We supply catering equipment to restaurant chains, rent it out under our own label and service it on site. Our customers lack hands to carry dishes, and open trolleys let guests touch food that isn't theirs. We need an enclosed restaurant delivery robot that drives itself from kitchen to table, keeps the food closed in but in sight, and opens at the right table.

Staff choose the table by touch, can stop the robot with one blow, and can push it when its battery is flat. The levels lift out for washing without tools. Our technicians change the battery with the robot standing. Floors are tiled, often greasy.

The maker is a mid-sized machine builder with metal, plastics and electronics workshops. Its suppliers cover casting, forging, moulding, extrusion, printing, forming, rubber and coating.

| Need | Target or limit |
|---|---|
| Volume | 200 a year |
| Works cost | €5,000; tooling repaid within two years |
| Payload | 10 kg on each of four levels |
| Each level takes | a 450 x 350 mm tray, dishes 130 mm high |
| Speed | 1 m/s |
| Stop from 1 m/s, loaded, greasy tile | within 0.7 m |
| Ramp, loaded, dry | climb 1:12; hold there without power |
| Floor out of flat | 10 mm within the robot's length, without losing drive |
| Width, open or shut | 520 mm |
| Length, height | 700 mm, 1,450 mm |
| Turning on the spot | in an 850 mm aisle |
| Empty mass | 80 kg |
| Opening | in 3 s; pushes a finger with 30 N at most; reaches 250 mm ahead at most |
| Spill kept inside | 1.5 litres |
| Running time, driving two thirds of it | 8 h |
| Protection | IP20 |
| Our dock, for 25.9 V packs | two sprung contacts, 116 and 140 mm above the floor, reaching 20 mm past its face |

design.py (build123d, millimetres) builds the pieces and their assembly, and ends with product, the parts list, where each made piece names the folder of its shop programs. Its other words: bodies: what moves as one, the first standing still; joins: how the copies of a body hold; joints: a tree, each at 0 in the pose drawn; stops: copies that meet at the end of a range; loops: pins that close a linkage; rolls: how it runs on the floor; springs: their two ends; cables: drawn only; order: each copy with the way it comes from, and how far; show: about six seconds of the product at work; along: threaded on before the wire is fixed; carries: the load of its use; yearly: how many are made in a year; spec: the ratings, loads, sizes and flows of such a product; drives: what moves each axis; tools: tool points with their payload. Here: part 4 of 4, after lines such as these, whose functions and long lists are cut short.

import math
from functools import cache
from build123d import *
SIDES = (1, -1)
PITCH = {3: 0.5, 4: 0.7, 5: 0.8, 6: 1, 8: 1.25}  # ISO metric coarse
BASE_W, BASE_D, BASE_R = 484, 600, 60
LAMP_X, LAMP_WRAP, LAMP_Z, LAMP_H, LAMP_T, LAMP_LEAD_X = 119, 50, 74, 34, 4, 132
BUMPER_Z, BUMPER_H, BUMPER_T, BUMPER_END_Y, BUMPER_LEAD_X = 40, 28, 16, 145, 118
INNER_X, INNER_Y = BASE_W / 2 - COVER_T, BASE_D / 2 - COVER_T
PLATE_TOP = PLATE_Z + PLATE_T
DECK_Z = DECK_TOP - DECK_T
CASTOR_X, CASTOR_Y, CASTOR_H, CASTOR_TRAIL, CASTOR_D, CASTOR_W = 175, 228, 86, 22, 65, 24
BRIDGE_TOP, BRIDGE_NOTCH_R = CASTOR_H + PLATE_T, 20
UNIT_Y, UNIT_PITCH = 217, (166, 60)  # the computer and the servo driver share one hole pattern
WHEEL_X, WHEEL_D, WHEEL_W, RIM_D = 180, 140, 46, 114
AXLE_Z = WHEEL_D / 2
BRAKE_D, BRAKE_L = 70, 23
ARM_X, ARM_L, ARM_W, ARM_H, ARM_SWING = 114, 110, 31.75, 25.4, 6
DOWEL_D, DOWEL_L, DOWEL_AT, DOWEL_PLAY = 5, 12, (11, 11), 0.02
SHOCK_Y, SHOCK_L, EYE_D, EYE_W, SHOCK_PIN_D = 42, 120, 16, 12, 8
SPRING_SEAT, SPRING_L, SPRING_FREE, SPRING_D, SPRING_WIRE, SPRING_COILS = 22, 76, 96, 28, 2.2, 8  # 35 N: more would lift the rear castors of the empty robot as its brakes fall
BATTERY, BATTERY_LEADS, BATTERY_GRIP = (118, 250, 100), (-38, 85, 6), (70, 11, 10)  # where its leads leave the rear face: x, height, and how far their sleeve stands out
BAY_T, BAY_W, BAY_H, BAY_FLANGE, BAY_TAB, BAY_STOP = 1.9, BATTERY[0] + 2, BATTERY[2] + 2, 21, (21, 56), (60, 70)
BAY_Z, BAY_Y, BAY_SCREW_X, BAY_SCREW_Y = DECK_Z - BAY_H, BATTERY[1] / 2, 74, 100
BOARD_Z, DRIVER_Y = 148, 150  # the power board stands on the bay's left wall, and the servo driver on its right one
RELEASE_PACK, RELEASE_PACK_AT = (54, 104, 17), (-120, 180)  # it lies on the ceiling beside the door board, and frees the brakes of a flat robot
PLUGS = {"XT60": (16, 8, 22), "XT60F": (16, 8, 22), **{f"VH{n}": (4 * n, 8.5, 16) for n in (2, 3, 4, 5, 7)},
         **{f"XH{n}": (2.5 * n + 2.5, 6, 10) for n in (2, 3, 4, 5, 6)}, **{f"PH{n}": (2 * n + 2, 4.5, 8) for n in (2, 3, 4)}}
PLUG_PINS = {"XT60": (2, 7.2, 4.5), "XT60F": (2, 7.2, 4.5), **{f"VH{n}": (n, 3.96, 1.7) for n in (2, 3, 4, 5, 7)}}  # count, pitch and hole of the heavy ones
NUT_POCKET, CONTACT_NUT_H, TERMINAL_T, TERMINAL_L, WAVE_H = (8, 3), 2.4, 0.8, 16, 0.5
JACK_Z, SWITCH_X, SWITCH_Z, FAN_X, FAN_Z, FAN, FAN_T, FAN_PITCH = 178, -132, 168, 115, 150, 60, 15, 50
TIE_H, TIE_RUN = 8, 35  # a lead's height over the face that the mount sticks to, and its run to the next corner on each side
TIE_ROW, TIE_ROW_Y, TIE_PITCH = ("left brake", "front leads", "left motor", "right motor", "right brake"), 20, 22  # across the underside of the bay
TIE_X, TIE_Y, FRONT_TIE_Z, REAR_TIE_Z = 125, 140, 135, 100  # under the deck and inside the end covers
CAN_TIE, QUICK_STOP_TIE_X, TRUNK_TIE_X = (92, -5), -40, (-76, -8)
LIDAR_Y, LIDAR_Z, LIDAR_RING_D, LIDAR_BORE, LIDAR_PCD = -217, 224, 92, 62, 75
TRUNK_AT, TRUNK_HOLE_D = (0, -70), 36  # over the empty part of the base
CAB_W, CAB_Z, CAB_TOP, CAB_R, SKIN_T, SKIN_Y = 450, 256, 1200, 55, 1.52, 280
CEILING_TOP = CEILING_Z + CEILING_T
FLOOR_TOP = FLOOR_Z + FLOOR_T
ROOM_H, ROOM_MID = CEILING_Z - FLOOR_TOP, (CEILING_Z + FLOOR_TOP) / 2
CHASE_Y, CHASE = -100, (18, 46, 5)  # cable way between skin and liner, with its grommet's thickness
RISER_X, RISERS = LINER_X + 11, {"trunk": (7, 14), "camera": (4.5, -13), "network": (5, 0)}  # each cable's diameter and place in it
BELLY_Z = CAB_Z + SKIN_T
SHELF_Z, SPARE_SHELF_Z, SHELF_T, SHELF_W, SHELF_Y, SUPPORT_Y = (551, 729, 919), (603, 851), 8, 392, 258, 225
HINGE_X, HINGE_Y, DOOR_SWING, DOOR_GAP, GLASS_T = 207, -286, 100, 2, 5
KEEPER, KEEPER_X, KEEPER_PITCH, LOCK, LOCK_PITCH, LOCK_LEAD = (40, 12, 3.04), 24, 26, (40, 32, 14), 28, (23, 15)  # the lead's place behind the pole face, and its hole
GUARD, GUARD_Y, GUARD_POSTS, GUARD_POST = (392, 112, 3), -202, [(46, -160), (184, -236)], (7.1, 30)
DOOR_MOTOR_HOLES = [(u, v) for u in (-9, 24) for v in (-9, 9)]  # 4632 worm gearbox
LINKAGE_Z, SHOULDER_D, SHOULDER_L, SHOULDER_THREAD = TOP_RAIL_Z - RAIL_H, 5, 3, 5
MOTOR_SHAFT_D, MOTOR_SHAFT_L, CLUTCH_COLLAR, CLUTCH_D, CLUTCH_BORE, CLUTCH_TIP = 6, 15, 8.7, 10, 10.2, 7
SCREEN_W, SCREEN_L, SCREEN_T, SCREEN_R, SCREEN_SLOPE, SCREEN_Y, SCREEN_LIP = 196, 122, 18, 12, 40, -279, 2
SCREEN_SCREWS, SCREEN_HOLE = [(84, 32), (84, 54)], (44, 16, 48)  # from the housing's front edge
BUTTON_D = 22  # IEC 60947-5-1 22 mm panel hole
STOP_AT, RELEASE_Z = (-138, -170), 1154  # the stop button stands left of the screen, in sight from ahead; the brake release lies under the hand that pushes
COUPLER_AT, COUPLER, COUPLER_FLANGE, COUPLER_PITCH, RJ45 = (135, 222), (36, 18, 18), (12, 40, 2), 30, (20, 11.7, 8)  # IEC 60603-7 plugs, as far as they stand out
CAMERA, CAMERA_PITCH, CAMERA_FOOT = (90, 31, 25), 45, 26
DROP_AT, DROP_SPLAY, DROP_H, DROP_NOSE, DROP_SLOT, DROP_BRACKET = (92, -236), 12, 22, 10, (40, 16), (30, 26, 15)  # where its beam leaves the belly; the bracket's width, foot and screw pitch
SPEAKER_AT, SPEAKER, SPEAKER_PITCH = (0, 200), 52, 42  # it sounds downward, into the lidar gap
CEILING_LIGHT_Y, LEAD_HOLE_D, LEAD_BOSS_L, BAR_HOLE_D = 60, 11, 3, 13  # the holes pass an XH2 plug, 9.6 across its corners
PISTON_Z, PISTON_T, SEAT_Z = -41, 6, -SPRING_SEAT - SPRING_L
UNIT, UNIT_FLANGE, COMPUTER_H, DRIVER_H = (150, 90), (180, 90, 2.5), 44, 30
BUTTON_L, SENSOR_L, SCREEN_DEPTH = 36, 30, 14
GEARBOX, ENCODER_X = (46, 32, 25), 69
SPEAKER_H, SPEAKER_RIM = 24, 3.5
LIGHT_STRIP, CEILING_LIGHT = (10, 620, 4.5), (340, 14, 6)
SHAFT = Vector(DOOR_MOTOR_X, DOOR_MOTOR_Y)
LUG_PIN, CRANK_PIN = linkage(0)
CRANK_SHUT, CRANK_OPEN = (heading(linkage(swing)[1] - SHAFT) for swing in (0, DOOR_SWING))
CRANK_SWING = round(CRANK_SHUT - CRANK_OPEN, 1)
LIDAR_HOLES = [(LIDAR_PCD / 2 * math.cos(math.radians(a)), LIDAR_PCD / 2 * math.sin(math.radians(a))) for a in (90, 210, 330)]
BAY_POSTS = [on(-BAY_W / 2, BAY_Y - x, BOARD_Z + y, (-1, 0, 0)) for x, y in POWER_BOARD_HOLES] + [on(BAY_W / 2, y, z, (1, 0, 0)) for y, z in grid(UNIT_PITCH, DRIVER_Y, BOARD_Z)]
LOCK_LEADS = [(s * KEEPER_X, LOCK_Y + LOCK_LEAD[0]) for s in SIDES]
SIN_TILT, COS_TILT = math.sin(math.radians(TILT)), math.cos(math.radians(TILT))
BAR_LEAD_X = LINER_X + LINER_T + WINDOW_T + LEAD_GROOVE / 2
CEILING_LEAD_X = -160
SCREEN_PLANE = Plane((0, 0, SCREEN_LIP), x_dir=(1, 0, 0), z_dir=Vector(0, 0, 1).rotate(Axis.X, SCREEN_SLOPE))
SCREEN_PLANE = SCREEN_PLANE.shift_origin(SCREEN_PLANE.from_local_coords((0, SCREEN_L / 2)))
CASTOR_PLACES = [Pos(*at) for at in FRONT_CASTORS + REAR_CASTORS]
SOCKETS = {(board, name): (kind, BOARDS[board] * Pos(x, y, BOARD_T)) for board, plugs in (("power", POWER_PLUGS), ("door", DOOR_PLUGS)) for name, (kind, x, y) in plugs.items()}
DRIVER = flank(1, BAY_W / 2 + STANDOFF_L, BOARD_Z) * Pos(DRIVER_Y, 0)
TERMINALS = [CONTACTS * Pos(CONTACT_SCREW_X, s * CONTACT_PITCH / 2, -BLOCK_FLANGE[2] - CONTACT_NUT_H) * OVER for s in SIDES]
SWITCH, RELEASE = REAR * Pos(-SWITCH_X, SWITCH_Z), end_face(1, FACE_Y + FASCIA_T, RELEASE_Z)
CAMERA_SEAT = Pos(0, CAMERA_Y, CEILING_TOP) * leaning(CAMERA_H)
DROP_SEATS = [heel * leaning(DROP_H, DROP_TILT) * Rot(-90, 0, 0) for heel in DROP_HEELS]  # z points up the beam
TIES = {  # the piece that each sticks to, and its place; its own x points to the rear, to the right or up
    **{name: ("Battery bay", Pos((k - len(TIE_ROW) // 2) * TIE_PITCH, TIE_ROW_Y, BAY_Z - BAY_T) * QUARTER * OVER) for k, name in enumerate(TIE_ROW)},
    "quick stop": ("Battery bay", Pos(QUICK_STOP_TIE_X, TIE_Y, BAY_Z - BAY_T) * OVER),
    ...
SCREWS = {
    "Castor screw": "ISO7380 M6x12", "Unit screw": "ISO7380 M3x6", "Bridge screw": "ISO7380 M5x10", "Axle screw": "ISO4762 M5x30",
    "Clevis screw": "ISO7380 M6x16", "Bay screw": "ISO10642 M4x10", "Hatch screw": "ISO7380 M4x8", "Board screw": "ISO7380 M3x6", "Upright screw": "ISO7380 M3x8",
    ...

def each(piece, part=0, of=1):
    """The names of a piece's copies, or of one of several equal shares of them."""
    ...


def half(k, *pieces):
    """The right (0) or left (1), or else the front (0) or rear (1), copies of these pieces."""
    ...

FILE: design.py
def plugs_on(board):
    keys = {kind: [key for key, socket in SOCKETS.items() if socket[0] == kind] for kind in PLUGS}
    return [f"Plug {kind}-{k + 1}" for kind in PLUGS for k, key in enumerate(keys[kind]) if key[0] == board]


def ties_on(piece):
    return [name for name, (host, _) in zip(each("Cable tie"), TIES.values()) if host == piece]


def made(piece, material, finish, **more):
    return {piece: {"folder": piece.lower().replace(" ", "_"), "material": material, "finish": finish, **more}}


def bought(piece, name, finish, grams, **more):
    return {piece: {"bought": name, "finish": finish, "grams": grams, **more}}


def thread(male, d, start, end, pitch=None):
    return {"male": male, "d": d, "pitch": pitch or PITCH[d], "from": list(start), "to": list(end)}


GREY, LINING, BLACK, BLUE = "#767b8c paint", "#8f9092 paint", "#1c1c1c paint", "#3f97f5 plastic"
STEEL, DC01, SHEET_ALU, ALU = "mild steel S235", "steel DC01", "aluminium 5052-H32", "aluminium 6061-T6"
HUB_MOTOR = "servo hub motor 5.5 inch, 24 V 150 W, 1024-line encoder, spring-applied brake 5 N m 24 V 6 W, IP65"
SHOCK, CASTOR = "coil-over shock absorber 120 mm with end buffers", "plate swivel castor 65 mm, PU tread, ball bearings, 60 kg"
LIDAR, GEARMOTOR = "2D lidar with its scanning motor, 25 m, 5 V 2.5 W, USB", "worm gear motor 4632, 24 V 6 W, 600:1, with encoder"
STANDARD_PARTS = {
    "Clinch nut": "CLINCH M6", "Bridge nut": "CLINCH M5", "Stand nut": "CLINCH M5", "Standoff": "STANDOFF M3x12", "Screen insert": "INSERT M3x3", "Pivot clip": "DIN6799 8", "Shock clip": "DIN6799 7",
    "Contact nut": "ISO4032 M3", "Speaker nut": "ISO4032 M3", "Fan nut": "ISO4032 M4", "Thin nut": "ISO4035 M8x1", "Clutch nut": "ISO4035 M10x1", "Sensor nut": "ISO4035 M12x1",
    "Charging jack": "JACK 5.5x2.1", "Door pin": "ISO2338 6x16", "Clevis dowel": f"ISO2338 {DOWEL_D}x{DOWEL_L}", "Pane washer": "NYLON M3", "Prop buffer": "FOOT 10x3",
    "Bay nut": "CLINCH M4", "Belly nut": "CLINCH M4", "Support nut": "CLINCH M4", "Guard post": f"STANDOFF M4x{GUARD_POST[1]}", "Terminal washer": "DIN137 M3",
}
BLACK_SCREWS = ("Cover screw", "Apron screw", "Panel screw", "Neck screw", "Fascia screw", "Fan screw")

PIECES = {
    **made("Bottom plate", STEEL, BLACK), **made("Battery hatch", SHEET_ALU, "aluminium"), **made("Castor bridge", "structural steel S355", "zinc steel"), **made("Upright", STEEL, "zinc steel"),
    **made("Post", ALU, "aluminium"), **made("Column", ALU, "aluminium"),
    **made("Deck", SHEET_ALU, GREY), **made("Battery bay", SHEET_ALU, "aluminium"), **made("Battery pad", "foam", "black foam"),
    **made("Swing arm", ALU, "aluminium"), **made("Axle cap", ALU, "aluminium"), **made("Pivot clevis", ALU, "aluminium"), **made("Shock hanger", ALU, "aluminium"),
    **made("Pivot pin", "stainless steel 303", "stainless steel"), **made("Shock pin", "stainless steel 303", "stainless steel"),
    **made("Suspension spring", "spring steel", "#c0281e paint"),
    **made("Front cover", DC01, GREY), **made("Rear cover", DC01, GREY), **made("Side panel", DC01, GREY), **made("Neck", DC01, GREY),
    **made("Side ring", "acrylic", BLUE), **made("Side dash", "acrylic", BLUE), **made("Top cover", "ABS", GREY),
    **made("Neck block", ALU, "aluminium"), **made("Lidar ring", ALU, "aluminium"), **made("Lidar plate", SHEET_ALU, "aluminium"),
    **made("Corner lens", "resin", BLUE), **made("Bumper cap", "ABS", GREY),
    **made("Contact block", "phenolic laminate", "black plastic"), **made("Charging strip", "brass C260", "nickel"),
    **made("Floor plate", ALU, LINING), **made("Ceiling plate", SHEET_ALU, LINING), **made("Pillar", "aluminium 6063-T6", GREY),
    **made("Skin", SHEET_ALU, GREY), **made("Belly plate", SHEET_ALU, GREY), **made("Slot gasket", "foam", "black foam"), **made("End cap", "ABS", GREY),
    **made("Fascia", "acrylic", "#1c1c1c plastic"), **made("Rear fascia", "acrylic", "#1c1c1c plastic"), **made("Header", "acrylic", "#1c1c1c plastic"),
    **made("Liner", SHEET_ALU, LINING), **made("Slot rim", "ABS", "#5a5e6b plastic"), **made("Slot window", "acrylic", "clear"), **made("Light bar", "acrylic", BLUE),
    **made("Shelf support", ALU, "aluminium"), **made("Shelf", "acrylic", "#77797a plastic"),
    **made("Spill tray", "HDPE", "#8f9092 plastic"), **made("Floor seal", "rubber EPDM", "grey rubber"), **made("Linkage guard", "acrylic", "clear"),
    **made("Pane clip", "stainless steel 304", "stainless steel"), **made("Rear pane", "acrylic", "clear"),
    **{k: v for rail in ("Right bottom rail", "Left bottom rail", "Right top rail", "Left top rail") for k, v in made(rail, ALU, BLACK).items()},
    **made("Door leaf", "acrylic", "clear"), **made("Door seal", "rubber EPDM", "black rubber"),
    **made("Door stile", "aluminium 6063-T6", GREY), **made("Lock keeper", "stainless steel 430", "stainless steel"), **made("Door stop", ALU, "aluminium"),
    **made("Door crank", "stainless steel 304", "stainless steel"), **made("Door link", "brass C260", "nickel"), **made("Stop post", ALU, "aluminium"),
    **made("Clutch hub", "stainless steel 303", "stainless steel", threads=[thread(True, CLUTCH_D, (0, 0, 1), (0, 0, -CLUTCH_TIP), 1)]),
    **made("Roof prop", ALU, "aluminium"), **made("Chase grommet", "rubber EPDM", "black rubber"),
    **made("Screen housing", "ABS", GREY), **made("Camera bracket", STEEL, "zinc steel"), **made("Drop bracket", STEEL, "zinc steel"),
    **made("Power board", "FR4", "green"), **made("Door board", "FR4", "green"),
    **made("Castor arm", ALU, "aluminium"), **made("Computer stand", SHEET_ALU, "aluminium"), **made("Deck gasket", "foam", "grey foam"),
    **made("Sill seal", "rubber EPDM", "grey rubber"), **made("Rear header", "acrylic", "#1c1c1c plastic"),
    **bought("Hub stator", HUB_MOTOR, "steel", 950), **bought("Hub winding", HUB_MOTOR, "copper", 380), **bought("Hub rotor", HUB_MOTOR, "aluminium", 900),
    **bought("Hub tyre", HUB_MOTOR, "black rubber", 270), **bought("Hub bearing", HUB_MOTOR, "steel", 30), **bought("Hub brake", HUB_MOTOR, "blackened steel", 450),
    **bought("Shock body", SHOCK, BLACK, 60), **bought("Shock rod", SHOCK, "chrome", 45),
    **bought("Spring retainer", "slotted spring retainer clip 32 x 8", BLACK, 8),
    **bought("Castor plate", CASTOR, "zinc steel", 110), **bought("Castor fork", CASTOR, "zinc steel", 120), **bought("Castor wheel", CASTOR, "black rubber", 90),
    **bought("Pivot bush", "flanged plain bearing 10 x 12 x 12, polymer", "dark grey plastic", 1, material="acetal (POM)"),
    **bought("Door bush", "flanged plain bearing 6 x 8 x 10, polymer, bore E10 when pressed into H7", "dark grey plastic", 0.5, material="acetal (POM)"),
    **bought("Battery", "lithium-ion battery 25.9 V 20.8 Ah with protection board (BMS) and thermistor", "#2456a8 plastic", 3800),
    **bought("Release battery", "lithium-ion battery 25.9 V 0.8 Ah with protection board, on self-adhesive hook-and-loop tape", "#2456a8 plastic", 170),
    **bought("Computer", "fanless navigation computer with IMU, CAN and six USB ports, 12 V 15 W", BLACK, 550),
    **bought("Servo driver", "two-channel hub servo driver 24 V, 15 A each, CAN, quick-stop input", "dark grey paint", 420),
    **bought("Lidar base", LIDAR, "black plastic", 120, threads=[thread(False, 3, (x, y, 0), (x, y, 6)) for x, y in LIDAR_HOLES]),
    **bought("Lidar head", LIDAR, "black plastic", 70),
    **bought("Drop sensor", "time-of-flight drop sensor M12, range 2 m, beam 2 degrees, USB 5 V", "nickel", 18, threads=[thread(True, 12, (0, 0, 0), (0, 0, SENSOR_L), 1)]),
    **bought("Door lock", "holding electromagnet with bond sensor, 80 N, 24 V 2.5 W", "nickel", 100,
             threads=[thread(False, 3, (s * LOCK_PITCH / 2, LOCK[1] / 4, 0), (s * LOCK_PITCH / 2, LOCK[1] / 4, -7)) for s in SIDES]),
    **bought("Ring terminal", "ring terminal M3, 1.5 mm2", "nickel", 0.6),
    **bought("Bumper", "safety edge 28 x 16, normally closed, self-adhesive", "black rubber", 320, material="rubber EPDM"),
    **bought("Deck seal", "self-adhesive closed-cell foam tape 4.8 x 3.2", "grey foam", 5, material="foam"),
    **bought("Cable tie", "releasable cable tie 3.6 on a self-adhesive mount 19 x 19", "white plastic", 1.5),
    **bought("Network coupler", "RJ45 coupler, Cat 5e, with flange", "black plastic", 18),
    **bought("Corner lamp", "flexible LED module, blue, 12 V 1 W", "#7dbcff plastic", 3),
    **bought("Light strip", "LED strip, blue, 12 V 5 W", "#7dbcff plastic", 30), **bought("Ceiling light", "LED light bar, white, 12 V 4 W", "white plastic", 45),
    **bought("Fan", "fan 60 x 15, 12 V 1.5 W", "black plastic", 40),
    **bought("Main switch", "latching main switch 22 mm, 32 V 30 A, IP65", "black plastic", 35, threads=[thread(True, BUTTON_D, (0, 0, 0), (0, 0, -14), 1)]),
    **bought("Brake release", "momentary two-pole push button 22 mm with guard collar, 24 V 3 A", "yellow plastic", 30, threads=[thread(True, BUTTON_D, (0, 0, 0), (0, 0, -14), 1)]),
    **bought("Stop button", "emergency stop button 22 mm, latching, two normally closed contacts, 24 V 3 A", "red plastic", 45, threads=[thread(True, BUTTON_D, (0, 0, 0), (0, 0, -14), 1)]),
    **bought("Button nut", "panel nut M22 x 1", "nickel", 6, threads=[thread(False, BUTTON_D, (0, 0, 0), (0, 0, 4), 1)]),
    **bought("Grommet", "open grommet 36 x 28", "black rubber", 4, material="rubber EPDM"),
    **bought("Door motor", GEARMOTOR, "zinc steel", 165, threads=[thread(False, 3, (u, v, 0), (u, v, 7)) for u, v in DOOR_MOTOR_HOLES]),
    **bought("Door motor shaft", GEARMOTOR, "steel", 10),
    **bought("Link screw", "shoulder screw 5 x 3, M4, stainless", "stainless steel", 3, threads=[thread(True, 4, (0, 0, -SHOULDER_L), (0, 0, -SHOULDER_L - SHOULDER_THREAD))]),
    **bought("Clutch lining", "friction washer 10.2 x 22 x 1", "dark grey plastic", 0.5),
    **bought("Disc spring", "disc spring DIN 2093 B 20 x 10.2 x 0.8, stainless", "stainless steel", 1.5, material="stainless spring steel 301"),
    **bought("Touchscreen", "7 inch Android touchscreen computer with Wi-Fi, 12 V 8 W", "#123a5e plastic", 290),
    **bought("Depth camera", "stereo depth camera, USB 5 V 2 W", "black plastic", 75, threads=[thread(False, 3, (s * CAMERA_PITCH / 2, 0, 0), (s * CAMERA_PITCH / 2, -6, 0)) for s in SIDES]),
    **bought("Speaker", "loudspeaker 52 mm, 4 ohm 5 W", "black plastic", 80),
    **bought("Lead grommet", "open grommet 13 x 10", "black rubber", 0.8, material="rubber EPDM"),
    **{f"Plug {kind}": {"bought": f"keyed board socket and plug {kind}", "finish": "yellow plastic" if kind.startswith("XT60") else "white plastic", "grams": 2} for kind in PLUGS},
    **{piece: {"bought": name} for piece, name in STANDARD_PARTS.items()},
    **{piece: {"bought": name, **({"finish": "blackened steel"} if piece in BLACK_SCREWS else {})} for piece, name in SCREWS.items()},
}

HANDS = ("right", "left")
CASTOR_NAMES = [f"{end} {hand} castor" for end in ("front", "rear") for hand in HANDS]
BODIES = {"frame": ["Bottom plate-1"], "lidar head": ["Lidar head-1"]}
JOINTS = [{"name": "lidar", "type": "hinge", "on": "frame", "moves": "lidar head", "at": [0, LIDAR_Y, LIDAR_Z], "axis": [0, 0, 1]}]
DRIVES = [{"joint": "lidar", "by": ["Lidar base-1", "Lidar head-1"], "rated": 0.01, "peak": 0.02, "speed": 3600}]
LOOPS, STOPS, SPRINGS, JOINS = [], [], [], []
for k, (s, hand) in enumerate(zip(SIDES, HANDS)):
    n, shock_top = k + 1, AXLE_Z + SHOCK_L
    arm, wheel, shock, rod, door, crank, link = (f"{hand} {part}" for part in ("arm", "wheel", "shock", "shock rod", "door", "crank", "link"))
    rails = [f"{hand.title()} {level} rail-1" for level in ("bottom", "top")]
    BODIES |= {
        arm: half(k, "Swing arm", "Pivot bush", "Axle cap", "Axle screw", "Hub stator", "Hub winding", "Hub brake", "Hub bearing", "Castor arm", "Castor arm screw")
        + each("Castor screw", k, 4) + [f"Castor plate-{n}", f"Shock pin-{2 * k + 1}", f"Shock clip-{2 * k + 1}"],
        wheel: half(k, "Hub rotor", "Hub tyre"),
        shock: half(k, "Shock body", "Suspension spring"),
        rod: half(k, "Shock rod", "Spring retainer"),
        door: half(k, "Door leaf", "Door seal", "Door stile", "Door bush", "Rail screw", "Lock keeper", "Keeper screw") + rails + [f"Link screw-{2 * k + 1}"],
        crank: half(k, "Door crank", "Door motor shaft", "Clutch hub", "Clutch lining", "Disc spring", "Clutch nut", "Clutch screw") + [f"Link screw-{2 * k + 2}"],
        link: half(k, "Door link"),
    }
    JOINTS += [
        {"name": f"{hand} suspension", "type": "hinge", "on": "frame", "moves": arm, "at": [s * ARM_X, -ARM_L, AXLE_Z], "axis": [1, 0, 0], "range": [-ARM_SWING, ARM_SWING]},
        {"name": wheel, "type": "hinge", "on": arm, "moves": wheel, "at": [s * WHEEL_X, 0, AXLE_Z], "axis": [1, 0, 0]},
        {"name": shock, "type": "hinge", "on": "frame", "moves": shock, "at": [s * ARM_X, SHOCK_Y, shock_top], "axis": [1, 0, 0]},
        {"name": rod, "type": "slide", "on": shock, "moves": rod, "at": [s * ARM_X, SHOCK_Y, shock_top + PISTON_Z], "axis": [0, 0, 1]},
        {"name": crank, "type": "hinge", "on": "frame", "moves": crank, "at": [s * SHAFT.X, SHAFT.Y, LINKAGE_Z], "axis": [0, 0, -s], "range": [0, CRANK_SWING]},
        {"name": link, "type": "hinge", "on": crank, "moves": link, "at": [s * CRANK_PIN.X, CRANK_PIN.Y, LINKAGE_Z - 1], "axis": [0, 0, 1]},
        {"name": door, "type": "hinge", "on": "frame", "moves": door, "at": [s * HINGE_X, HINGE_Y, FLOOR_TOP + 4], "axis": [0, 0, s]},
    ]
    LOOPS += [{"between": [rod, arm], "at": [s * ARM_X, SHOCK_Y, AXLE_Z], "axis": [1, 0, 0]},
              {"between": [link, door], "at": [s * LUG_PIN.X, LUG_PIN.Y, LINKAGE_Z - 1], "axis": [0, 0, 1]}]
    STOPS += [{"joint": f"{hand} suspension", "at": way * ARM_SWING, "between": half(k, "Shock rod", "Shock body")} for way in SIDES]
    STOPS += [{"joint": crank, "at": 0, "between": half(k, "Lock keeper", "Door lock")}]
    SPRINGS += [{"copy": f"Suspension spring-{n}", "from": [shock, [s * ARM_X, SHOCK_Y, shock_top - SPRING_SEAT]], "to": [rod, [s * ARM_X, SHOCK_Y, shock_top + SEAT_Z]]}]
    DRIVES += [{"joint": wheel, "by": half(k, "Hub stator", "Hub rotor"), "rated": 5, "peak": 10, "speed": 820, "brake": True},
               {"joint": crank, "by": half(k, "Door motor", "Door motor shaft"), "rated": 1.5, "peak": 2, "speed": 60}]
    JOINS += [*([bush, f"Swing arm-{n}", "press"] for bush in half(k, "Pivot bush")),
              [f"Spring retainer-{n}", f"Shock rod-{n}", "clamp"],  # the spring holds it down on the rod's collar
              *([bush, rail, "press"] for bush, rail in zip(half(k, "Door bush"), rails)),
              [f"Door seal-{n}", f"Door leaf-{n}", "glue"], [f"Door stile-{n}", f"Door leaf-{n}", "glue"],
              [f"Floor seal-{n}", "Floor plate-1", "glue"], [f"Floor seal-{n}", f"Liner-{n}", "glue"], [f"Slot gasket-{n}", f"Slot rim-{n}", "glue"],
              *([dowel, f"Pivot clevis-{n}", "press"] for dowel in half(k, "Clevis dowel")),
              *([nut, f"Liner-{n}", "press"] for nut in half(k, "Support nut")),
              [f"Door pin-{n}", "Floor plate-1", "press"], [f"Door pin-{n + 2}", "Ceiling plate-1", "press"],
              [f"Light bar-{n}", f"Slot window-{n}", "glue"], [f"Light strip-{n}", f"Slot window-{n}", "glue"],
              [f"Side ring-{n}", f"Side panel-{n}", "glue"], [f"Side dash-{n}", f"Side panel-{n}", "glue"],
              [f"Corner lamp-{n}", "Front cover-1", "glue"], [f"Corner lens-{n}", "Front cover-1", "glue"],
              [f"Sill seal-{n}", "Floor plate-1", "glue"], *([f"Sill seal-{n}", seal, "glue"] for seal in each("Floor seal")),
              [f"Prop buffer-{n}", f"Roof prop-{n}", "glue"], [f"Lead grommet-{n}", "Ceiling plate-1", "snap"],
              [f"Chase grommet-{n}", ("Floor plate-1", "Ceiling plate-1")[k], "glue"],
              *([f"Shelf-{level + 1}", support, "rests"] for level in range(3) for support in each("Shelf support", 3 * k + level, 6))]
for k, (name, place) in enumerate(zip(CASTOR_NAMES, CASTOR_PLACES)):
    x, y, _ = place.position
    carrier = f"{HANDS[k]} arm" if y < 0 else "frame"
    BODIES |= {f"{name} fork": [f"Castor fork-{k + 1}"], f"{name} wheel": [f"Castor wheel-{k + 1}"]}
    JOINTS += [{"name": f"{name} swivel", "type": "hinge", "on": carrier, "moves": f"{name} fork", "at": [x, y, CASTOR_H - 9], "axis": [0, 0, 1]},
               {"name": f"{name} wheel", "type": "hinge", "on": f"{name} fork", "moves": f"{name} wheel", "at": [x, y - CASTOR_TRAIL, CASTOR_D / 2], "axis": [1, 0, 0]}]
JOINS += [["Battery pad-1", "Battery bay-1", "glue"], ["Release battery-1", "Ceiling plate-1", "glue"], ["Bumper-1", "Front cover-1", "glue"], ["Bumper-2", "Rear cover-1", "glue"],
          ["Header-1", "End cap-1", "glue"], ["Touchscreen-1", "Screen housing-1", "glue"], ["Ceiling light-1", "Ceiling plate-1", "glue"],
          ["Grommet-1", "Belly plate-1", "snap"], ["Spill tray-1", "Floor plate-1", "rests"],
          ["Deck seal-1", "Deck-1", "glue"], ["Deck gasket-1", "Deck-1", "glue"], ["Top cover-1", "Deck gasket-1", "glue"],
          *([name, f"{host}-1", "glue"] for name, (host, _) in zip(each("Cable tie"), TIES.values())),
          *([nut, "Castor bridge-1", "press"] for nut in each("Clinch nut") + each("Bridge nut")),
          *([nut, "Computer stand-1", "press"] for nut in each("Stand nut")),
          *([name, "Battery bay-1", "press"] for name in each("Bay nut") + each("Standoff")[:len(BAY_POSTS)]),
          *([name, "Ceiling plate-1", "press"] for name in each("Guard post") + each("Standoff")[len(BAY_POSTS):]),
          *([nut, "Belly plate-1", "press"] for nut in each("Belly nut")),
          *([insert, "Screen housing-1", "press"] for insert in each("Screen insert")),  # knurled, and melted in
          *([plug, f"{board.title()} board-1", "solder"] for board in ("power", "door") for plug in plugs_on(board))]

# Supply rails
#   24 V, 30 A: battery - power board - fuse F1 - main switch - bus. Dock strips and jack join ahead of the switch, through F3 and a diode each: it charges when off, and the switch isolates all the rest.
#   R50 and R51 drain what those diodes leak backwards, so an open strip or jack stays dead and is not read as a charger.
#   24 V drives, 25 A peak, on two 4 mm2 cores: relay K1 - servo driver - one phase and encoder lead to each hub motor.
#   Precharge: after a reset the controller closes Q26 for 0.5 s, through R5, and K1 only if the rail has risen to 80%. Should Q26 stick on a shorted rail, F5 trips at 0.34 A, when R5 takes 3.8 W of its 5.
#   24 V auxiliaries, 5 A: fuse F2 - both 12 V converters, and the trunk to the door board.
#   24 V run, 2.5 A: trunk - first contact of the stop button - both door bridges and door locks; then down the trunk - both wheel brakes, the driver's quick-stop input and the coil of K1.
#   24 V release, 0.5 A: ahead of the main switch - fuse F4 - trunk - brake release - both wheel brakes. It is held to push a stopped or switched-off robot, and the brakes fall as the hand leaves it;
#   with a flat pack, the release battery feeds it through a diode on the door board. Another diode and 47 ohms charge that battery from F4's line; it has as many cells in series as the pack, so it can't be overcharged.
#   A third diode, in F4's line between that tap and the brake release, keeps the release battery from emptying itself into a flat pack.
#   12 V, 2.4 A, on the power board: fan, corner lamps, its controller, and the computer, with a serial line.
#   The computer's USB ports feed lidar, drop sensors and depth camera; it drives the loudspeaker, and CAN joins it to the servo driver.
#   12 V, 1.9 A, on the door board: two switches - light bars and ceiling light; its controller, which reads the door motors' encoders and the locks' bond sensors;
#   with a serial line - touchscreen, which reaches the computer by Ethernet, through a pigtail and the coupler on the ceiling.
#   Stop button: its first contact cuts doors, locks and brakes at once, and the wheels' supply after a second. Its second one opens the quick-stop input's return and tells the power board's controller,
#   which keeps K1 out until a reset on the screen, and refuses that reset if the drive rail stayed live.
#   The servo driver's quick-stop and slowing ramps are set to 1.3 m/s2, so the motors add nothing to the brakes' force and the rear castors stay down.
#   Each bumper, each charging input and the brake release have an input of their own on that controller. A bumper stops the wheels but leaves them powered, so that they may back away; a cord in the jack keeps K1 out.
# Energy
#   The controllers pull brakes and locks in at full voltage for 0.3 s and then pulse them at half, which takes a quarter of the power: 3 W and 1.3 W. The bars run at 30%, and the ceiling light only while a door is open.
#   So it takes 42 W standing and 65 W under way. 90% of the pack's 539 Wh last 8.5 h if it drives two thirds of the time, and 7.5 h if it never stops.
def lead(d, colour, points, moving=None, count=0):
    """A cable along these corners, each rounded to 3.5 diameters; its first count points ride on the moving body."""
    points = [Vector(p) for p in points]
    ways = [(b - a).normalized() for a, b in zip(points, points[1:])]
    stations = [(points[0], ways[0])]
    for corner, before, after in zip(points[1:], ways, ways[1:]):
        setback = 3.5 * d * math.tan(math.radians(before.get_angle(after)) / 2)
        stations += [(corner - before * setback, before), (corner + after * setback, after)]
    stations.append((points[-1], ways[-1]))
    return {"d": d, "finish": f"{colour} rubber",
            "through": [[moving if k < count else "frame", [round(v, 2) for v in at], [round(v, 3) for v in way]] for k, (at, way) in enumerate(stations)]}


def mouth(board, name, shift=0):
    """Where a lead leaves its plug; shift picks one of two cores."""
    kind, place = SOCKETS[board, name]
    return (place * Pos(shift, 0, PLUGS[kind][2])).position


def into(name, z):
    """The last two corners of a lead that comes along at height z and drops into its plug on the door board."""
    at = mouth("door", name)
    return [(at.X, at.Y, z), at]


def across(name, x, shift=0):
    """The last two corners of a lead that comes along at this x and turns into its plug on the power board."""
    at = mouth("power", name, shift)
    return [(x, at.Y, at.Z), at]


def under_bay(name, x, z, onward, shift=0):
    """The first four corners of a lead from the power board: out to x, down to z, and under the battery as far as x = onward."""
    corner, at = across(name, x, shift)
    return [at, corner, (x, at.Y, z), (onward, at.Y, z)]


def port(x, z, height=22):
    """The last three corners of a lead that comes along at height z to a port in the computer's back."""
    y = UNIT[1] / 2 - UNIT_Y
    return [(x, y + 22, z), (x, y + 22, BRIDGE_TOP + height), (x, y, BRIDGE_TOP + height)]


def terminal(along, x):
    """The last two corners of a lead that comes at this x to one of the servo driver's terminals."""
    at = (DRIVER * Pos(along, -22, DRIVER_H + 8)).position
    return [(x, at.Y, at.Z), at]


def descent(dx, dy, z):
    """Down through the grommet to height z."""
    return (TRUNK_AT[0] + dx, TRUNK_AT[1] + dy, z)


def spot(place, x=0, y=0, z=0):
    return (place * Pos(x, y, z)).position


def tied(*names, side=0, lift=0, run=TIE_RUN):
    """The corners before and behind each of these ties; side and lift place a lead in a loop that it shares."""
    return [spot(TIES[name][1], x, side, TIE_H + lift) for name in names for x in (-run, run)]


def from_brake(s):
    """The first three corners of a brake's lead: it turns away from the wheel at once, and crosses over its rocker."""
    x, z = s * (WHEEL_X - 36), AXLE_Z + BRAKE_D / 2
    return [(x, 0, z), (x, 0, z + 12), (s * 85, -8, z + 12)]


def riser(name, dx, dy, low, high):
    """Through the grommet, under the cabinet's floor, and up the right wall."""
    y = CHASE_Y + RISERS[name][1]
    return [(TRUNK_AT[0] + dx, TRUNK_AT[1] + dy, low), (RISER_X, y, low), (RISER_X, y, high)]


def to_coupler(s, z):
    """The last three corners of a lead that comes along at height z to the right (1) or left plug of the network coupler."""
    (x, y), reach, level = COUPLER_AT, COUPLER[0] / 2 + RJ45[0], CEILING_TOP + COUPLER[2] / 2
    return [(x + s * (reach + 20), y, z), (x + s * (reach + 20), y, level), (x + s * reach, y, level)]


def to_screen(x, z):
    y = SCREEN_HOLE[2]
    slope = math.radians(SCREEN_SLOPE)
    return [(x, SCREEN_Y + y, z), (x, SCREEN_Y + y, CAB_TOP + SCREEN_LIP + y * math.tan(slope) - SCREEN_DEPTH / math.cos(slope))]


BOSS_END, SWITCH_END, PACK_END = BASE_D / 2 - LEAD_BOSS_L, BASE_D / 2 - BUTTON_L, BATTERY[1] + BATTERY_LEADS[2]
PACK_Z, CORE = BAY_Z + BATTERY_LEADS[1], PLUG_PINS["XT60"][1] / 2
PLATE_RUN_Z, BAY_RUN_Z, DECK_RUN_Z = PLATE_TOP + TIE_H, BAY_Z - BAY_T - TIE_H, DECK_Z - TIE_H
CABLES = [
    *[lead(4.5, colour, [(BATTERY_LEADS[0] + s * CORE, PACK_END, PACK_Z), (BATTERY_LEADS[0] + s * CORE, 275 + 3 * s, PACK_Z), (-115 - 3 * s, 275 + 3 * s, PACK_Z), *across("battery", -115 - 3 * s, s * CORE)])
      for s, colour in zip(SIDES, ("red", "black"))],
    *[lead(4.5, "red", [(SWITCH_X - s * CORE, SWITCH_END, SWITCH_Z), (SWITCH_X - s * CORE, 245, SWITCH_Z), (SWITCH_X - s * CORE, 210, PACK_Z), *across("switch", SWITCH_X - s * CORE, s * CORE)]) for s in SIDES],
    *[lead(4.5, colour, [*under_bay("drives", -114, 88, 40, s * CORE), (80, DRIVER_Y - s * CORE, 88), (127, DRIVER_Y - s * CORE, 88), *terminal(-s * CORE, 127)]) for s, colour in zip(SIDES, ("black", "red"))],
    lead(3, "yellow", [*across("quick stop", -122)[::-1], (-122, TIE_Y, BAY_RUN_Z), (40, TIE_Y, BAY_RUN_Z), (80, DRIVER_Y + 26, BAY_RUN_Z), (122, DRIVER_Y + 26, BAY_RUN_Z), *terminal(26, 122)]),
    *[lead(6, "black", [(s * (ARM_X - ARM_W / 2), 0, AXLE_Z), (s * 75, 0, AXLE_Z), (s * 75, -60, AXLE_Z), (x, -60, AXLE_Z), *tied(f"{hand} motor"),
                        (x, DRIVER_Y + along, AXLE_Z), (132, DRIVER_Y + along, AXLE_Z), *terminal(along, 132)], f"{hand} arm", 3)
      for s, hand, x, along in zip(SIDES, HANDS, (TIE_PITCH, 0), (-58, -26))],
    lead(2.5, "black", [*from_brake(1), *tied("right brake"), *under_bay("right brake", -93, 88, 2 * TIE_PITCH)[::-1]], "right arm", 3),
    lead(2.5, "black", [*from_brake(-1), *tied("left brake", side=-2), (-93, 68, BAY_RUN_Z), *across("left brake", -93)], "left arm", 3),
    lead(4, "black", [*under_bay("computer", -116, 60, -40), *tied("left brake", side=1.5)[::-1], *port(-62, BAY_RUN_Z)[1:]]),
    lead(4, "grey", [*port(62, 180)[::-1], *tied("front CAN", run=80), (TIE_X, 105, DECK_RUN_Z), (TIE_X, DRIVER_Y + 58, DECK_RUN_Z), *terminal(58, TIE_X)]),
    lead(4, "black", [(0, LIDAR_Y, LIDAR_Z - 18), (0, LIDAR_Y, 165), *port(-25, 165)]),
    *[lead(3, "black", [spot(seat, z=SENSOR_L - DROP_NOSE), spot(seat, z=SENSOR_L + 10), descent(s * 9, -7, 292), descent(s * 9, -7, 225), descent(s * 30, -20, 190), *port(s * 42, 172)]) for s, seat in zip(SIDES, DROP_SEATS)],
    *[lead(3, "black", [spot(seat, z=SENSOR_L - DROP_NOSE), spot(seat, z=SENSOR_L + 10), descent(s * 40, -1.5, 275), descent(s * 9, -1.5, 275), descent(s * 9, -1.5, 225), descent(s * 38, -10, 190), *port(s * 52, 172)])
      for s, seat in zip((-1, 1), DROP_SEATS[2:])],
    lead(3, "black", [*under_bay("front edge", -108, 78, -TIE_PITCH), *tied("right deck", "front leads", lift=-2)[::-1], *tied("right cover", lift=-2, run=40)[::-1],
                      (BUMPER_LEAD_X, -286, 58), (BUMPER_LEAD_X, -286, BUMPER_Z), (BUMPER_LEAD_X, -BOSS_END, BUMPER_Z)]),
    lead(3, "black", [(-BUMPER_LEAD_X, BOSS_END, BUMPER_Z), (-BUMPER_LEAD_X, 286, BUMPER_Z), (-BUMPER_LEAD_X, 286, 58), *tied("rear cover", run=20), (-108, 250, 118), *across("rear edge", -108)]),
    *[lead(2.5, "black", [*under_bay(f"{hand} lamp", x, z, onward), *tied(f"{hand} cover", f"{hand} deck", "front leads", side=2 * s, lift=1)[::-1],
                          (s * LAMP_LEAD_X, -286, LAMP_Z), (s * LAMP_LEAD_X, -BOSS_END, LAMP_Z)])
      for s, hand, x, z, onward in zip(SIDES, HANDS, (-103, -98), (84, 90), (-10, -38))],
    *[lead(3, colour, [spot(at, TERMINAL_L, 0, 2), (-103 - 2 * s, *tuple(spot(at, z=2))[1:]), *across("dock", -103 - 2 * s, 2 * s)]) for s, at, colour in zip(SIDES, TERMINALS, ("red", "black"))],
    lead(4, "black", [(0, BASE_D / 2 - 13, JACK_Z), (0, 270, JACK_Z), (-90, 270, JACK_Z), (-112, 262, 150), *across("jack", -112)]),
    lead(3, "black", [(FAN_X - 29, INNER_Y - FAN_T, FAN_Z), (FAN_X - 29, 270, FAN_Z), (-70, 270, 155), (-96, 262, 135), *across("fan", -96)]),
    lead(4, "yellow", [spot(RELEASE, z=-BUTTON_L), spot(RELEASE, z=-BUTTON_L - 56), *into("release", RELEASE_Z)]),
    lead(RISERS["trunk"][0], "black", [*under_bay("trunk", -126, PLATE_RUN_Z, TRUNK_TIE_X[1]), descent(TRUNK_TIE_X[1], -30, PLATE_RUN_Z), descent(TRUNK_TIE_X[1], -30, 120),
                                       descent(0, 7, 190), *riser("trunk", 0, 7, 292, 1166), *into("trunk", 1166)]),
    lead(RISERS["camera"][0], "black", [*port(-8, 194)[::-1], descent(-3, -9, 194), *riser("camera", -3, -9, 316, 1182), (30, -200, 1182), spot(CAMERA_SEAT, y=32), spot(CAMERA_SEAT)]),
    lead(RISERS["network"][0], "blue", [*port(10, 187)[::-1], descent(3, -3, 187), *riser("network", 3, -3, 302, 1172), (194, -60, 1176), *to_coupler(1, 1176)]),
    lead(RISERS["network"][0], "blue", [*to_coupler(-1, 1178)[::-1], (16, -110, 1178), *to_screen(16, 1172)]),
    *[lead(4, "black", [(s * (SHAFT.X + ENCODER_X), SHAFT.Y, CEILING_TOP + GEARBOX[2] - 0.3), (s * (SHAFT.X + ENCODER_X), SHAFT.Y, 1160), (s * 80, -196, 1160), *into(f"{hand} motor", 1160)]) for s, hand in zip(SIDES, HANDS)],
    *[lead(3, "grey", [(*at, CEILING_TOP), (*at, 1124), (s * 52, at[1], 1124), (s * 52, -100, 1141), *into(f"{hand} lock", 1141)]) for s, hand, at in zip(SIDES, HANDS, LOCK_LEADS)],
    *[lead(2.5, "black", [(s * BAR_LEAD_X, 0, ROOM_MID + LIGHT_STRIP[1] / 2), (s * BAR_LEAD_X, 0, 1142), *into(f"{hand} bar", 1142)]) for s, hand in zip(SIDES, HANDS)],
    lead(2.5, "black", [(CEILING_LEAD_X, CEILING_LIGHT_Y, CEILING_TOP + LEAD_BOSS_L), (CEILING_LEAD_X, CEILING_LIGHT_Y, 1142), *into("ceiling", 1142)]),
    lead(2.5, "red", [(-110, mouth("door", "release battery").Y, CEILING_TOP + RELEASE_PACK[2]), (-110, mouth("door", "release battery").Y, 1152), *into("release battery", 1152)]),
    lead(4, "black", [*into("screen", 1146)[::-1], (12, -110, 1146), *to_screen(8, 1152)]),
    lead(5, "red", [(*STOP_AT, CAB_TOP - BUTTON_L), (*STOP_AT, 1144), (-60, 20, 1154), *into("stop", 1154)]),
    lead(3, "black", [(*SPEAKER_AT, BELLY_Z + SKIN_T + SPEAKER_H), (*SPEAKER_AT, 300), descent(-9, 4, 300), descent(-9, 4, 210), descent(-12, 14, 180), descent(-12, 14, 158), (25, -56, 158), *port(25, 158)]),
]


def put(names, way=None, travel=40):
    """One step: a piece's name stands for all its copies."""
    names = each(names) if isinstance(names, str) else names
    return {"put": names, "from": list(way), "travel": travel} if way else {"put": names}


def group(name, *steps):
    return {"group": name, "steps": list(steps)}


TOP, UNDER, FRONT, BACK = (0, 0, 1), (0, 0, -1), (0, -1, 0), (0, 1, 0)


def castor_step(k):
    return put([f"Castor {part}-{k + 1}" for part in ("plate", "fork", "wheel")], UNDER, 100)


def drive_steps(k):
    out, name = (SIDES[k], 0, 0), f"{HANDS[k]} drive"
    lower, upper = 2 * k + 1, 2 * k + 2
    return [group(f"{HANDS[k]} shock", put(half(k, "Shock body", "Shock rod")), put(half(k, "Suspension spring"), UNDER, 120), put(half(k, "Spring retainer"), (-1, 0, 0))),
            group(name, put(half(k, "Swing arm")), put([f"Pivot bush-{lower}"], (1, 0, 0)), put([f"Pivot bush-{upper}"], (-1, 0, 0)),
                  put(half(k, "Pivot clevis"), UNDER, 60), put(half(k, "Clevis dowel"), UNDER), put(half(k, "Pivot pin"), out, 70), put(half(k, "Pivot clip"), (0, -SIDES[k], 0)),
                  put([f"@{HANDS[k]} shock"], TOP, 60), put([f"Shock pin-{lower}"], out, 50), put([f"Shock clip-{lower}"], (0, -SIDES[k], 0)),
                  put(half(k, "Hub stator", "Hub winding", "Hub brake", "Hub bearing", "Hub rotor", "Hub tyre"), UNDER, 150),
                  put(half(k, "Axle cap"), UNDER, 80), put(half(k, "Axle screw"), UNDER, 80),
                  put(half(k, "Castor arm"), TOP), put(half(k, "Castor arm screw"), TOP), castor_step(k), put(each("Castor screw", k, 4), UNDER, 100)),
            put([f"@{name}"], TOP, 220), put(half(k, "Clevis screw"), UNDER)]


def board_steps(board, way, screws):
    return [group(f"{board} board", put(f"{board.title()} board"), put(plugs_on(board), way)), put([f"@{board} board"], way), put(screws, way)]


def panel_steps(k):
    out, inward = (SIDES[k], 0, 0), (-SIDES[k], 0, 0)
    return [group(f"{HANDS[k]} panel", put(half(k, "Side panel")), put(half(k, "Side ring", "Side dash", "Bumper cap"), out), put(half(k, "Bumper cap screw"), inward)),
            put([f"@{HANDS[k]} panel"], out), put(half(k, "Panel screw"), out)]


def wall_steps(k):
    out, inward, name = (SIDES[k], 0, 0), (-SIDES[k], 0, 0), f"{HANDS[k]} wall"
    return [group(name, put(half(k, "Liner")), put(half(k, "Support nut"), out), put(half(k, "Slot window"), out), put(half(k, "Slot rim"), out), put(half(k, "Rim screw"), inward),
                  put(half(k, "Light strip", "Slot gasket"), out), put(half(k, "Light bar"), out), put(half(k, "Shelf support"), inward), put(half(k, "Support screw"), inward)),
            {"put": [f"@{name}"], "path": [[-SIDES[k] * 40, 0, 0], [0, 0, 800]]},
            put(half(k, "Pane clip", "Floor seal"), inward), put(half(k, "Liner screw", "Clip screw"), inward)]


def door_steps(k):
    """The door goes in from the front as far as its stops and its cove; then its pins are pressed through floor and ceiling into its bushes."""
    hand = HANDS[k]
    return [group(f"{hand} door", put(half(k, "Door leaf")), put(half(k, "Door seal"), (-SIDES[k], 0, 0)), put(half(k, "Door stile"), (SIDES[k], 0, 0)),
                  put(f"{hand.title()} bottom rail", UNDER), put(f"{hand.title()} top rail", TOP), put(half(k, "Rail screw", "Lock keeper"), BACK), put(half(k, "Keeper screw"), BACK),
                  put([f"Door bush-{2 * k + 1}"], UNDER), put([f"Door bush-{2 * k + 2}"], TOP)),
            put([f"@{hand} door"], FRONT, 60), put([f"Door pin-{k + 1}"], UNDER), put([f"Door pin-{k + 3}"], TOP)]


def door_drive_steps(k):
    name = f"{HANDS[k]} clutch"
    return [put(half(k, "Door motor", "Door motor shaft"), TOP), put(half(k, "Door motor screw"), UNDER),
            group(name, put(half(k, "Clutch hub")), *[put(half(k, piece), UNDER) for piece in ("Clutch lining", "Door crank", "Disc spring", "Clutch nut")]),
            put([f"@{name}"], UNDER), put(half(k, "Clutch screw"), Vector(0, 1).rotate(Axis.Z, 90 + SIDES[k] * (CRANK_SHUT - 90)), 20)]


RIGHT, LEFT = (1, 0, 0), (-1, 0, 0)
# The side panels go on last and come off first, with no lead on them. Behind the left one lie the power board's fuses and plugs, and behind either the computer's ports:
# the leads of the end covers and of the cabinet are plugged, and unplugged, there, and their ties closed and released. With the rear cover off, the battery slides out of the standing robot.
# A wheel's cap is undone through the bottom plate. Behind the upper end caps lie camera, door motors and door board.
# The screen gets both its pigtails before its glass is bonded, and goes on with the skin; they and the stop button's lead are plugged to coupler and door board from the rear, before that end cap goes on.
# Shelves and tray come out through the open doors.
ORDER = [
    put("Bottom plate"), put(ties_on("Bottom plate"), TOP),
    group("bridge", put("Castor bridge"), put(each("Clinch nut") + each("Bridge nut"), TOP), castor_step(2), castor_step(3), put(half(1, "Castor screw"), UNDER, 100)),
    group("stand", put("Computer stand"), put("Stand nut", TOP), put("Computer", TOP), put(half(0, "Unit screw"), TOP, 60)),
    put(["@bridge"], TOP, 120), put(["@stand"], TOP, 120), put(each("Bridge screw") + each("Stand screw"), UNDER),
    *drive_steps(0), *drive_steps(1),
    put("Upright", TOP, 200), put("Upright screw", UNDER), put("Post", TOP, 200), put("Post screw", UNDER), put("Column stud", TOP),
    group("bay", put("Battery bay"), put(each("Bay nut")[:4], UNDER, 20), put(each("Bay nut")[4:], FRONT, 10), put("Battery pad", BACK),
          put(each("Standoff")[:6], RIGHT), put(each("Standoff")[6:10], LEFT), *board_steps("power", LEFT, each("Board screw")[:6]),
          put("Servo driver", RIGHT), put(half(1, "Unit screw"), RIGHT, 60), put(ties_on("Battery bay"), UNDER)),
    group("lidar", put("Lidar plate"), put("Lidar ring", TOP), put(["Lidar base-1", "Lidar head-1"], TOP), put("Lidar screw", UNDER)),
    group("deck", put("Deck"), {"put": ["Deck seal-1"], "in_place": "wound"}, put(["@lidar"], UNDER, 60), put("Lidar plate screw", UNDER), put("Neck block", TOP), put("Neck block screw", TOP),
          put("Shock hanger", UNDER), put("Hanger screw", TOP), put(ties_on("Deck"), UNDER), put(["@bay"], UNDER), put("Bay screw", TOP)),
    put(["@deck"], TOP, 140), put(each("Column") + each("Deck screw"), TOP),
    *[step for k, s in enumerate(SIDES) for step in (put([f"Shock pin-{2 * k + 2}"], (s, 0, 0), 50), put([f"Shock clip-{2 * k + 2}"], (0, -s, 0), 20))],
    put("Deck gasket", TOP, 150), put("Top cover", TOP, 150), put("Neck", TOP, 150), put(["Neck screw-1"], RIGHT), put(["Neck screw-2"], LEFT), put(half(1, "Neck screw"), FRONT),
    put("Battery", BACK, 320), put("Battery hatch", BACK, 60), put("Hatch screw", BACK, 60),
    group("front cover", put("Front cover"), put(ties_on("Front cover"), BACK), put("Corner lamp", FRONT),
          *[put(half(k, "Corner lens"), (0.4 * s, -0.9, 0)) for k, s in enumerate(SIDES)], put(["Bumper-1"], FRONT, 200)),
    put(["@front cover"], FRONT, 180), put(half(1, "Apron screw"), FRONT),
    *[group(f"strip {k + 1}", put(half(k, "Charging strip")), put(half(k, "Contact screw"), BACK), put(each("Contact nut", k, 5), FRONT)) for k in range(2)],
    group("contacts", put("Contact block"), put(["@strip 1"], BACK), put(["@strip 2"], BACK), put(each("Contact nut")[4:8], FRONT),
          put("Ring terminal", FRONT), put("Terminal washer", FRONT), put(each("Contact nut")[8:], FRONT)),
    group("rear cover", put("Rear cover"), put(ties_on("Rear cover"), FRONT), put(["@contacts"], FRONT), put(["Fan-1"], FRONT), put(each("Contact block screw") + each("Fan screw"), BACK),
          put(["Charging jack-1", "Main switch-1"], BACK, 60), put(["Thin nut-1", "Button nut-1"] + each("Fan nut"), FRONT, 60), put(["Bumper-2"], BACK, 200)),
    put(["@rear cover"], BACK, 180), put(half(0, "Apron screw"), BACK), put(half(0, "Cover screw"), RIGHT), put(half(1, "Cover screw"), LEFT),
    group("ceiling", put("Ceiling plate"), put(each("Standoff")[10:], UNDER), put("Guard post", TOP), *board_steps("door", TOP, each("Board screw")[6:]), *door_drive_steps(0), *door_drive_steps(1),
          put("Door lock", UNDER), put("Lock screw", TOP), put(["Camera bracket-1", "Chase grommet-2", "Network coupler-1", "Release battery-1"] + each("Lead grommet") + each("Roof prop"), TOP),
          put("Stop post", UNDER), put("Prop screw", UNDER), put(each("Camera bracket screw") + each("Stop post screw") + each("Coupler screw") + each("Prop buffer"), TOP, 80),
          put("Depth camera", (0, -COS_TILT, -SIN_TILT)), put("Camera screw", (0, COS_TILT, SIN_TILT), 20), put("Ceiling light", UNDER)),
    group("screen", put("Screen housing"), put("Screen insert", UNDER), put("Touchscreen", SCREEN_PLANE.z_dir)),
    group("skin", put("Skin"), put(["@screen"], TOP, 60), put("Stop button", TOP, 60), put(each("Screen screw") + ["Button nut-3"], UNDER, 60)),
    group("belly", put("Belly plate"), put("Belly nut", TOP), put("Grommet", UNDER), put(["Speaker-1"] + each("Drop bracket"), TOP), put(each("Speaker screw") + each("Drop bracket screw"), UNDER),
          put("Speaker nut", TOP), *[put(each(piece, k, 4), Plane(seat).z_dir) for k, seat in enumerate(DROP_SEATS) for piece in ("Drop sensor", "Sensor nut")]),
    group("rear header", put("Rear header"), put("Brake release", BACK, 60), put(["Button nut-2"], FRONT, 60)),
    group("cabinet", put("Floor plate"), put(["Chase grommet-1"], UNDER), put(["Door stop-1"] + each("Pillar"), TOP), put(half(0, "Pillar screw") + each("Door stop screw"), UNDER),
          *wall_steps(0), *wall_steps(1), put("Sill seal", TOP), put(["@ceiling"], TOP, 60), put(half(1, "Pillar screw"), TOP, 80),
          *door_steps(0), *door_steps(1), put("Door link", UNDER), put("Link screw", UNDER), put("Linkage guard", UNDER), put("Guard screw", UNDER),
          put(["@skin"], BACK, 620), put(["@belly"], BACK, 560),
          put(half(0, "End cap"), FRONT, 60), put(half(1, "End cap"), BACK, 60),
          put(half(0, "Cap screw") + half(1, "Skin screw"), TOP), put(half(1, "Cap screw") + half(0, "Skin screw") + each("Belly screw"), UNDER, 80),
          put(["Header-1", "Fascia-1"], FRONT), put("Rear fascia", BACK), put(["@rear header"], BACK, 60), put(each("Fascia screw")[:4], FRONT), put(each("Fascia screw")[4:], BACK)),
    put(["@cabinet"], TOP, 120), put("Floor screw", TOP), *panel_steps(0), *panel_steps(1),
    {"put": ["Spill tray-1"], "path": [[0, 0, 40], [0, 600, 0]]}, {"put": each("Shelf"), "path": [[0, 0, 14], [0, 600, 0]]},
    put("Rear pane", BACK), put("Pane washer", BACK), put("Pane screw", BACK),
]

product = {
    "name": "Enclosed restaurant delivery robot",
    "yearly": 200,
    "pieces": PIECES,
    "bodies": BODIES,
    "joins": JOINS,
    "joints": JOINTS,
    "loops": LOOPS,
    "stops": STOPS,
    "springs": SPRINGS,
    "drives": DRIVES,
    "rolls": {"along": [0, -1, 0], "wheels": [[f"{hand} wheel", f"Hub tyre-{k + 1}"] for k, hand in enumerate(HANDS)]
              + [[f"{name} wheel", f"Castor wheel-{k + 1}"] for k, name in enumerate(CASTOR_NAMES)]},
    "cables": CABLES,
    "order": ORDER,
    "tools": [{"on": "Floor plate-1", "at": [0, 0, FLOOR_TOP], "payload_kg": 10},
              *({"on": f"Shelf-{k + 1}", "at": [0, 0, z + SHELF_T], "payload_kg": 10} for k, z in enumerate(SHELF_Z))],
    "carries": [{"on": ["Floor plate-1"], "newtons": 200}, *({"on": [shelf], "newtons": 100} for shelf in each("Shelf"))],
    "show": [
        {"light": True, "seconds": 0.3},
        {"move": {"roll": 70, "lidar": 360, **{f"{name} swivel": 180 for name in CASTOR_NAMES}}, "seconds": 0.5},
        {"move": {"roll": 600, "lidar": 1440}, "seconds": 1.2},
        {"move": {"right crank": CRANK_SWING, "left crank": CRANK_SWING}, "seconds": 2},
        {"move": {"right crank": 0, "left crank": 0}, "seconds": 2},
        {"move": {"roll": 530, "lidar": 1800, **{f"{name} swivel": 0 for name in CASTOR_NAMES}}, "seconds": 0.5},
        {"move": {"roll": 0, "lidar": 2880}, "seconds": 1.2},
    ],
    "spec": {"grams": 65000, "volts": 25.9, "run_hours": 8, "ip": 20,
             "work": [{"drive": f"{hand} crank", "by": "motor", "out": f"{hand} door", "travel": DOOR_SWING, "newtons": 1000, "rated": 1500} for hand in HANDS]},
}
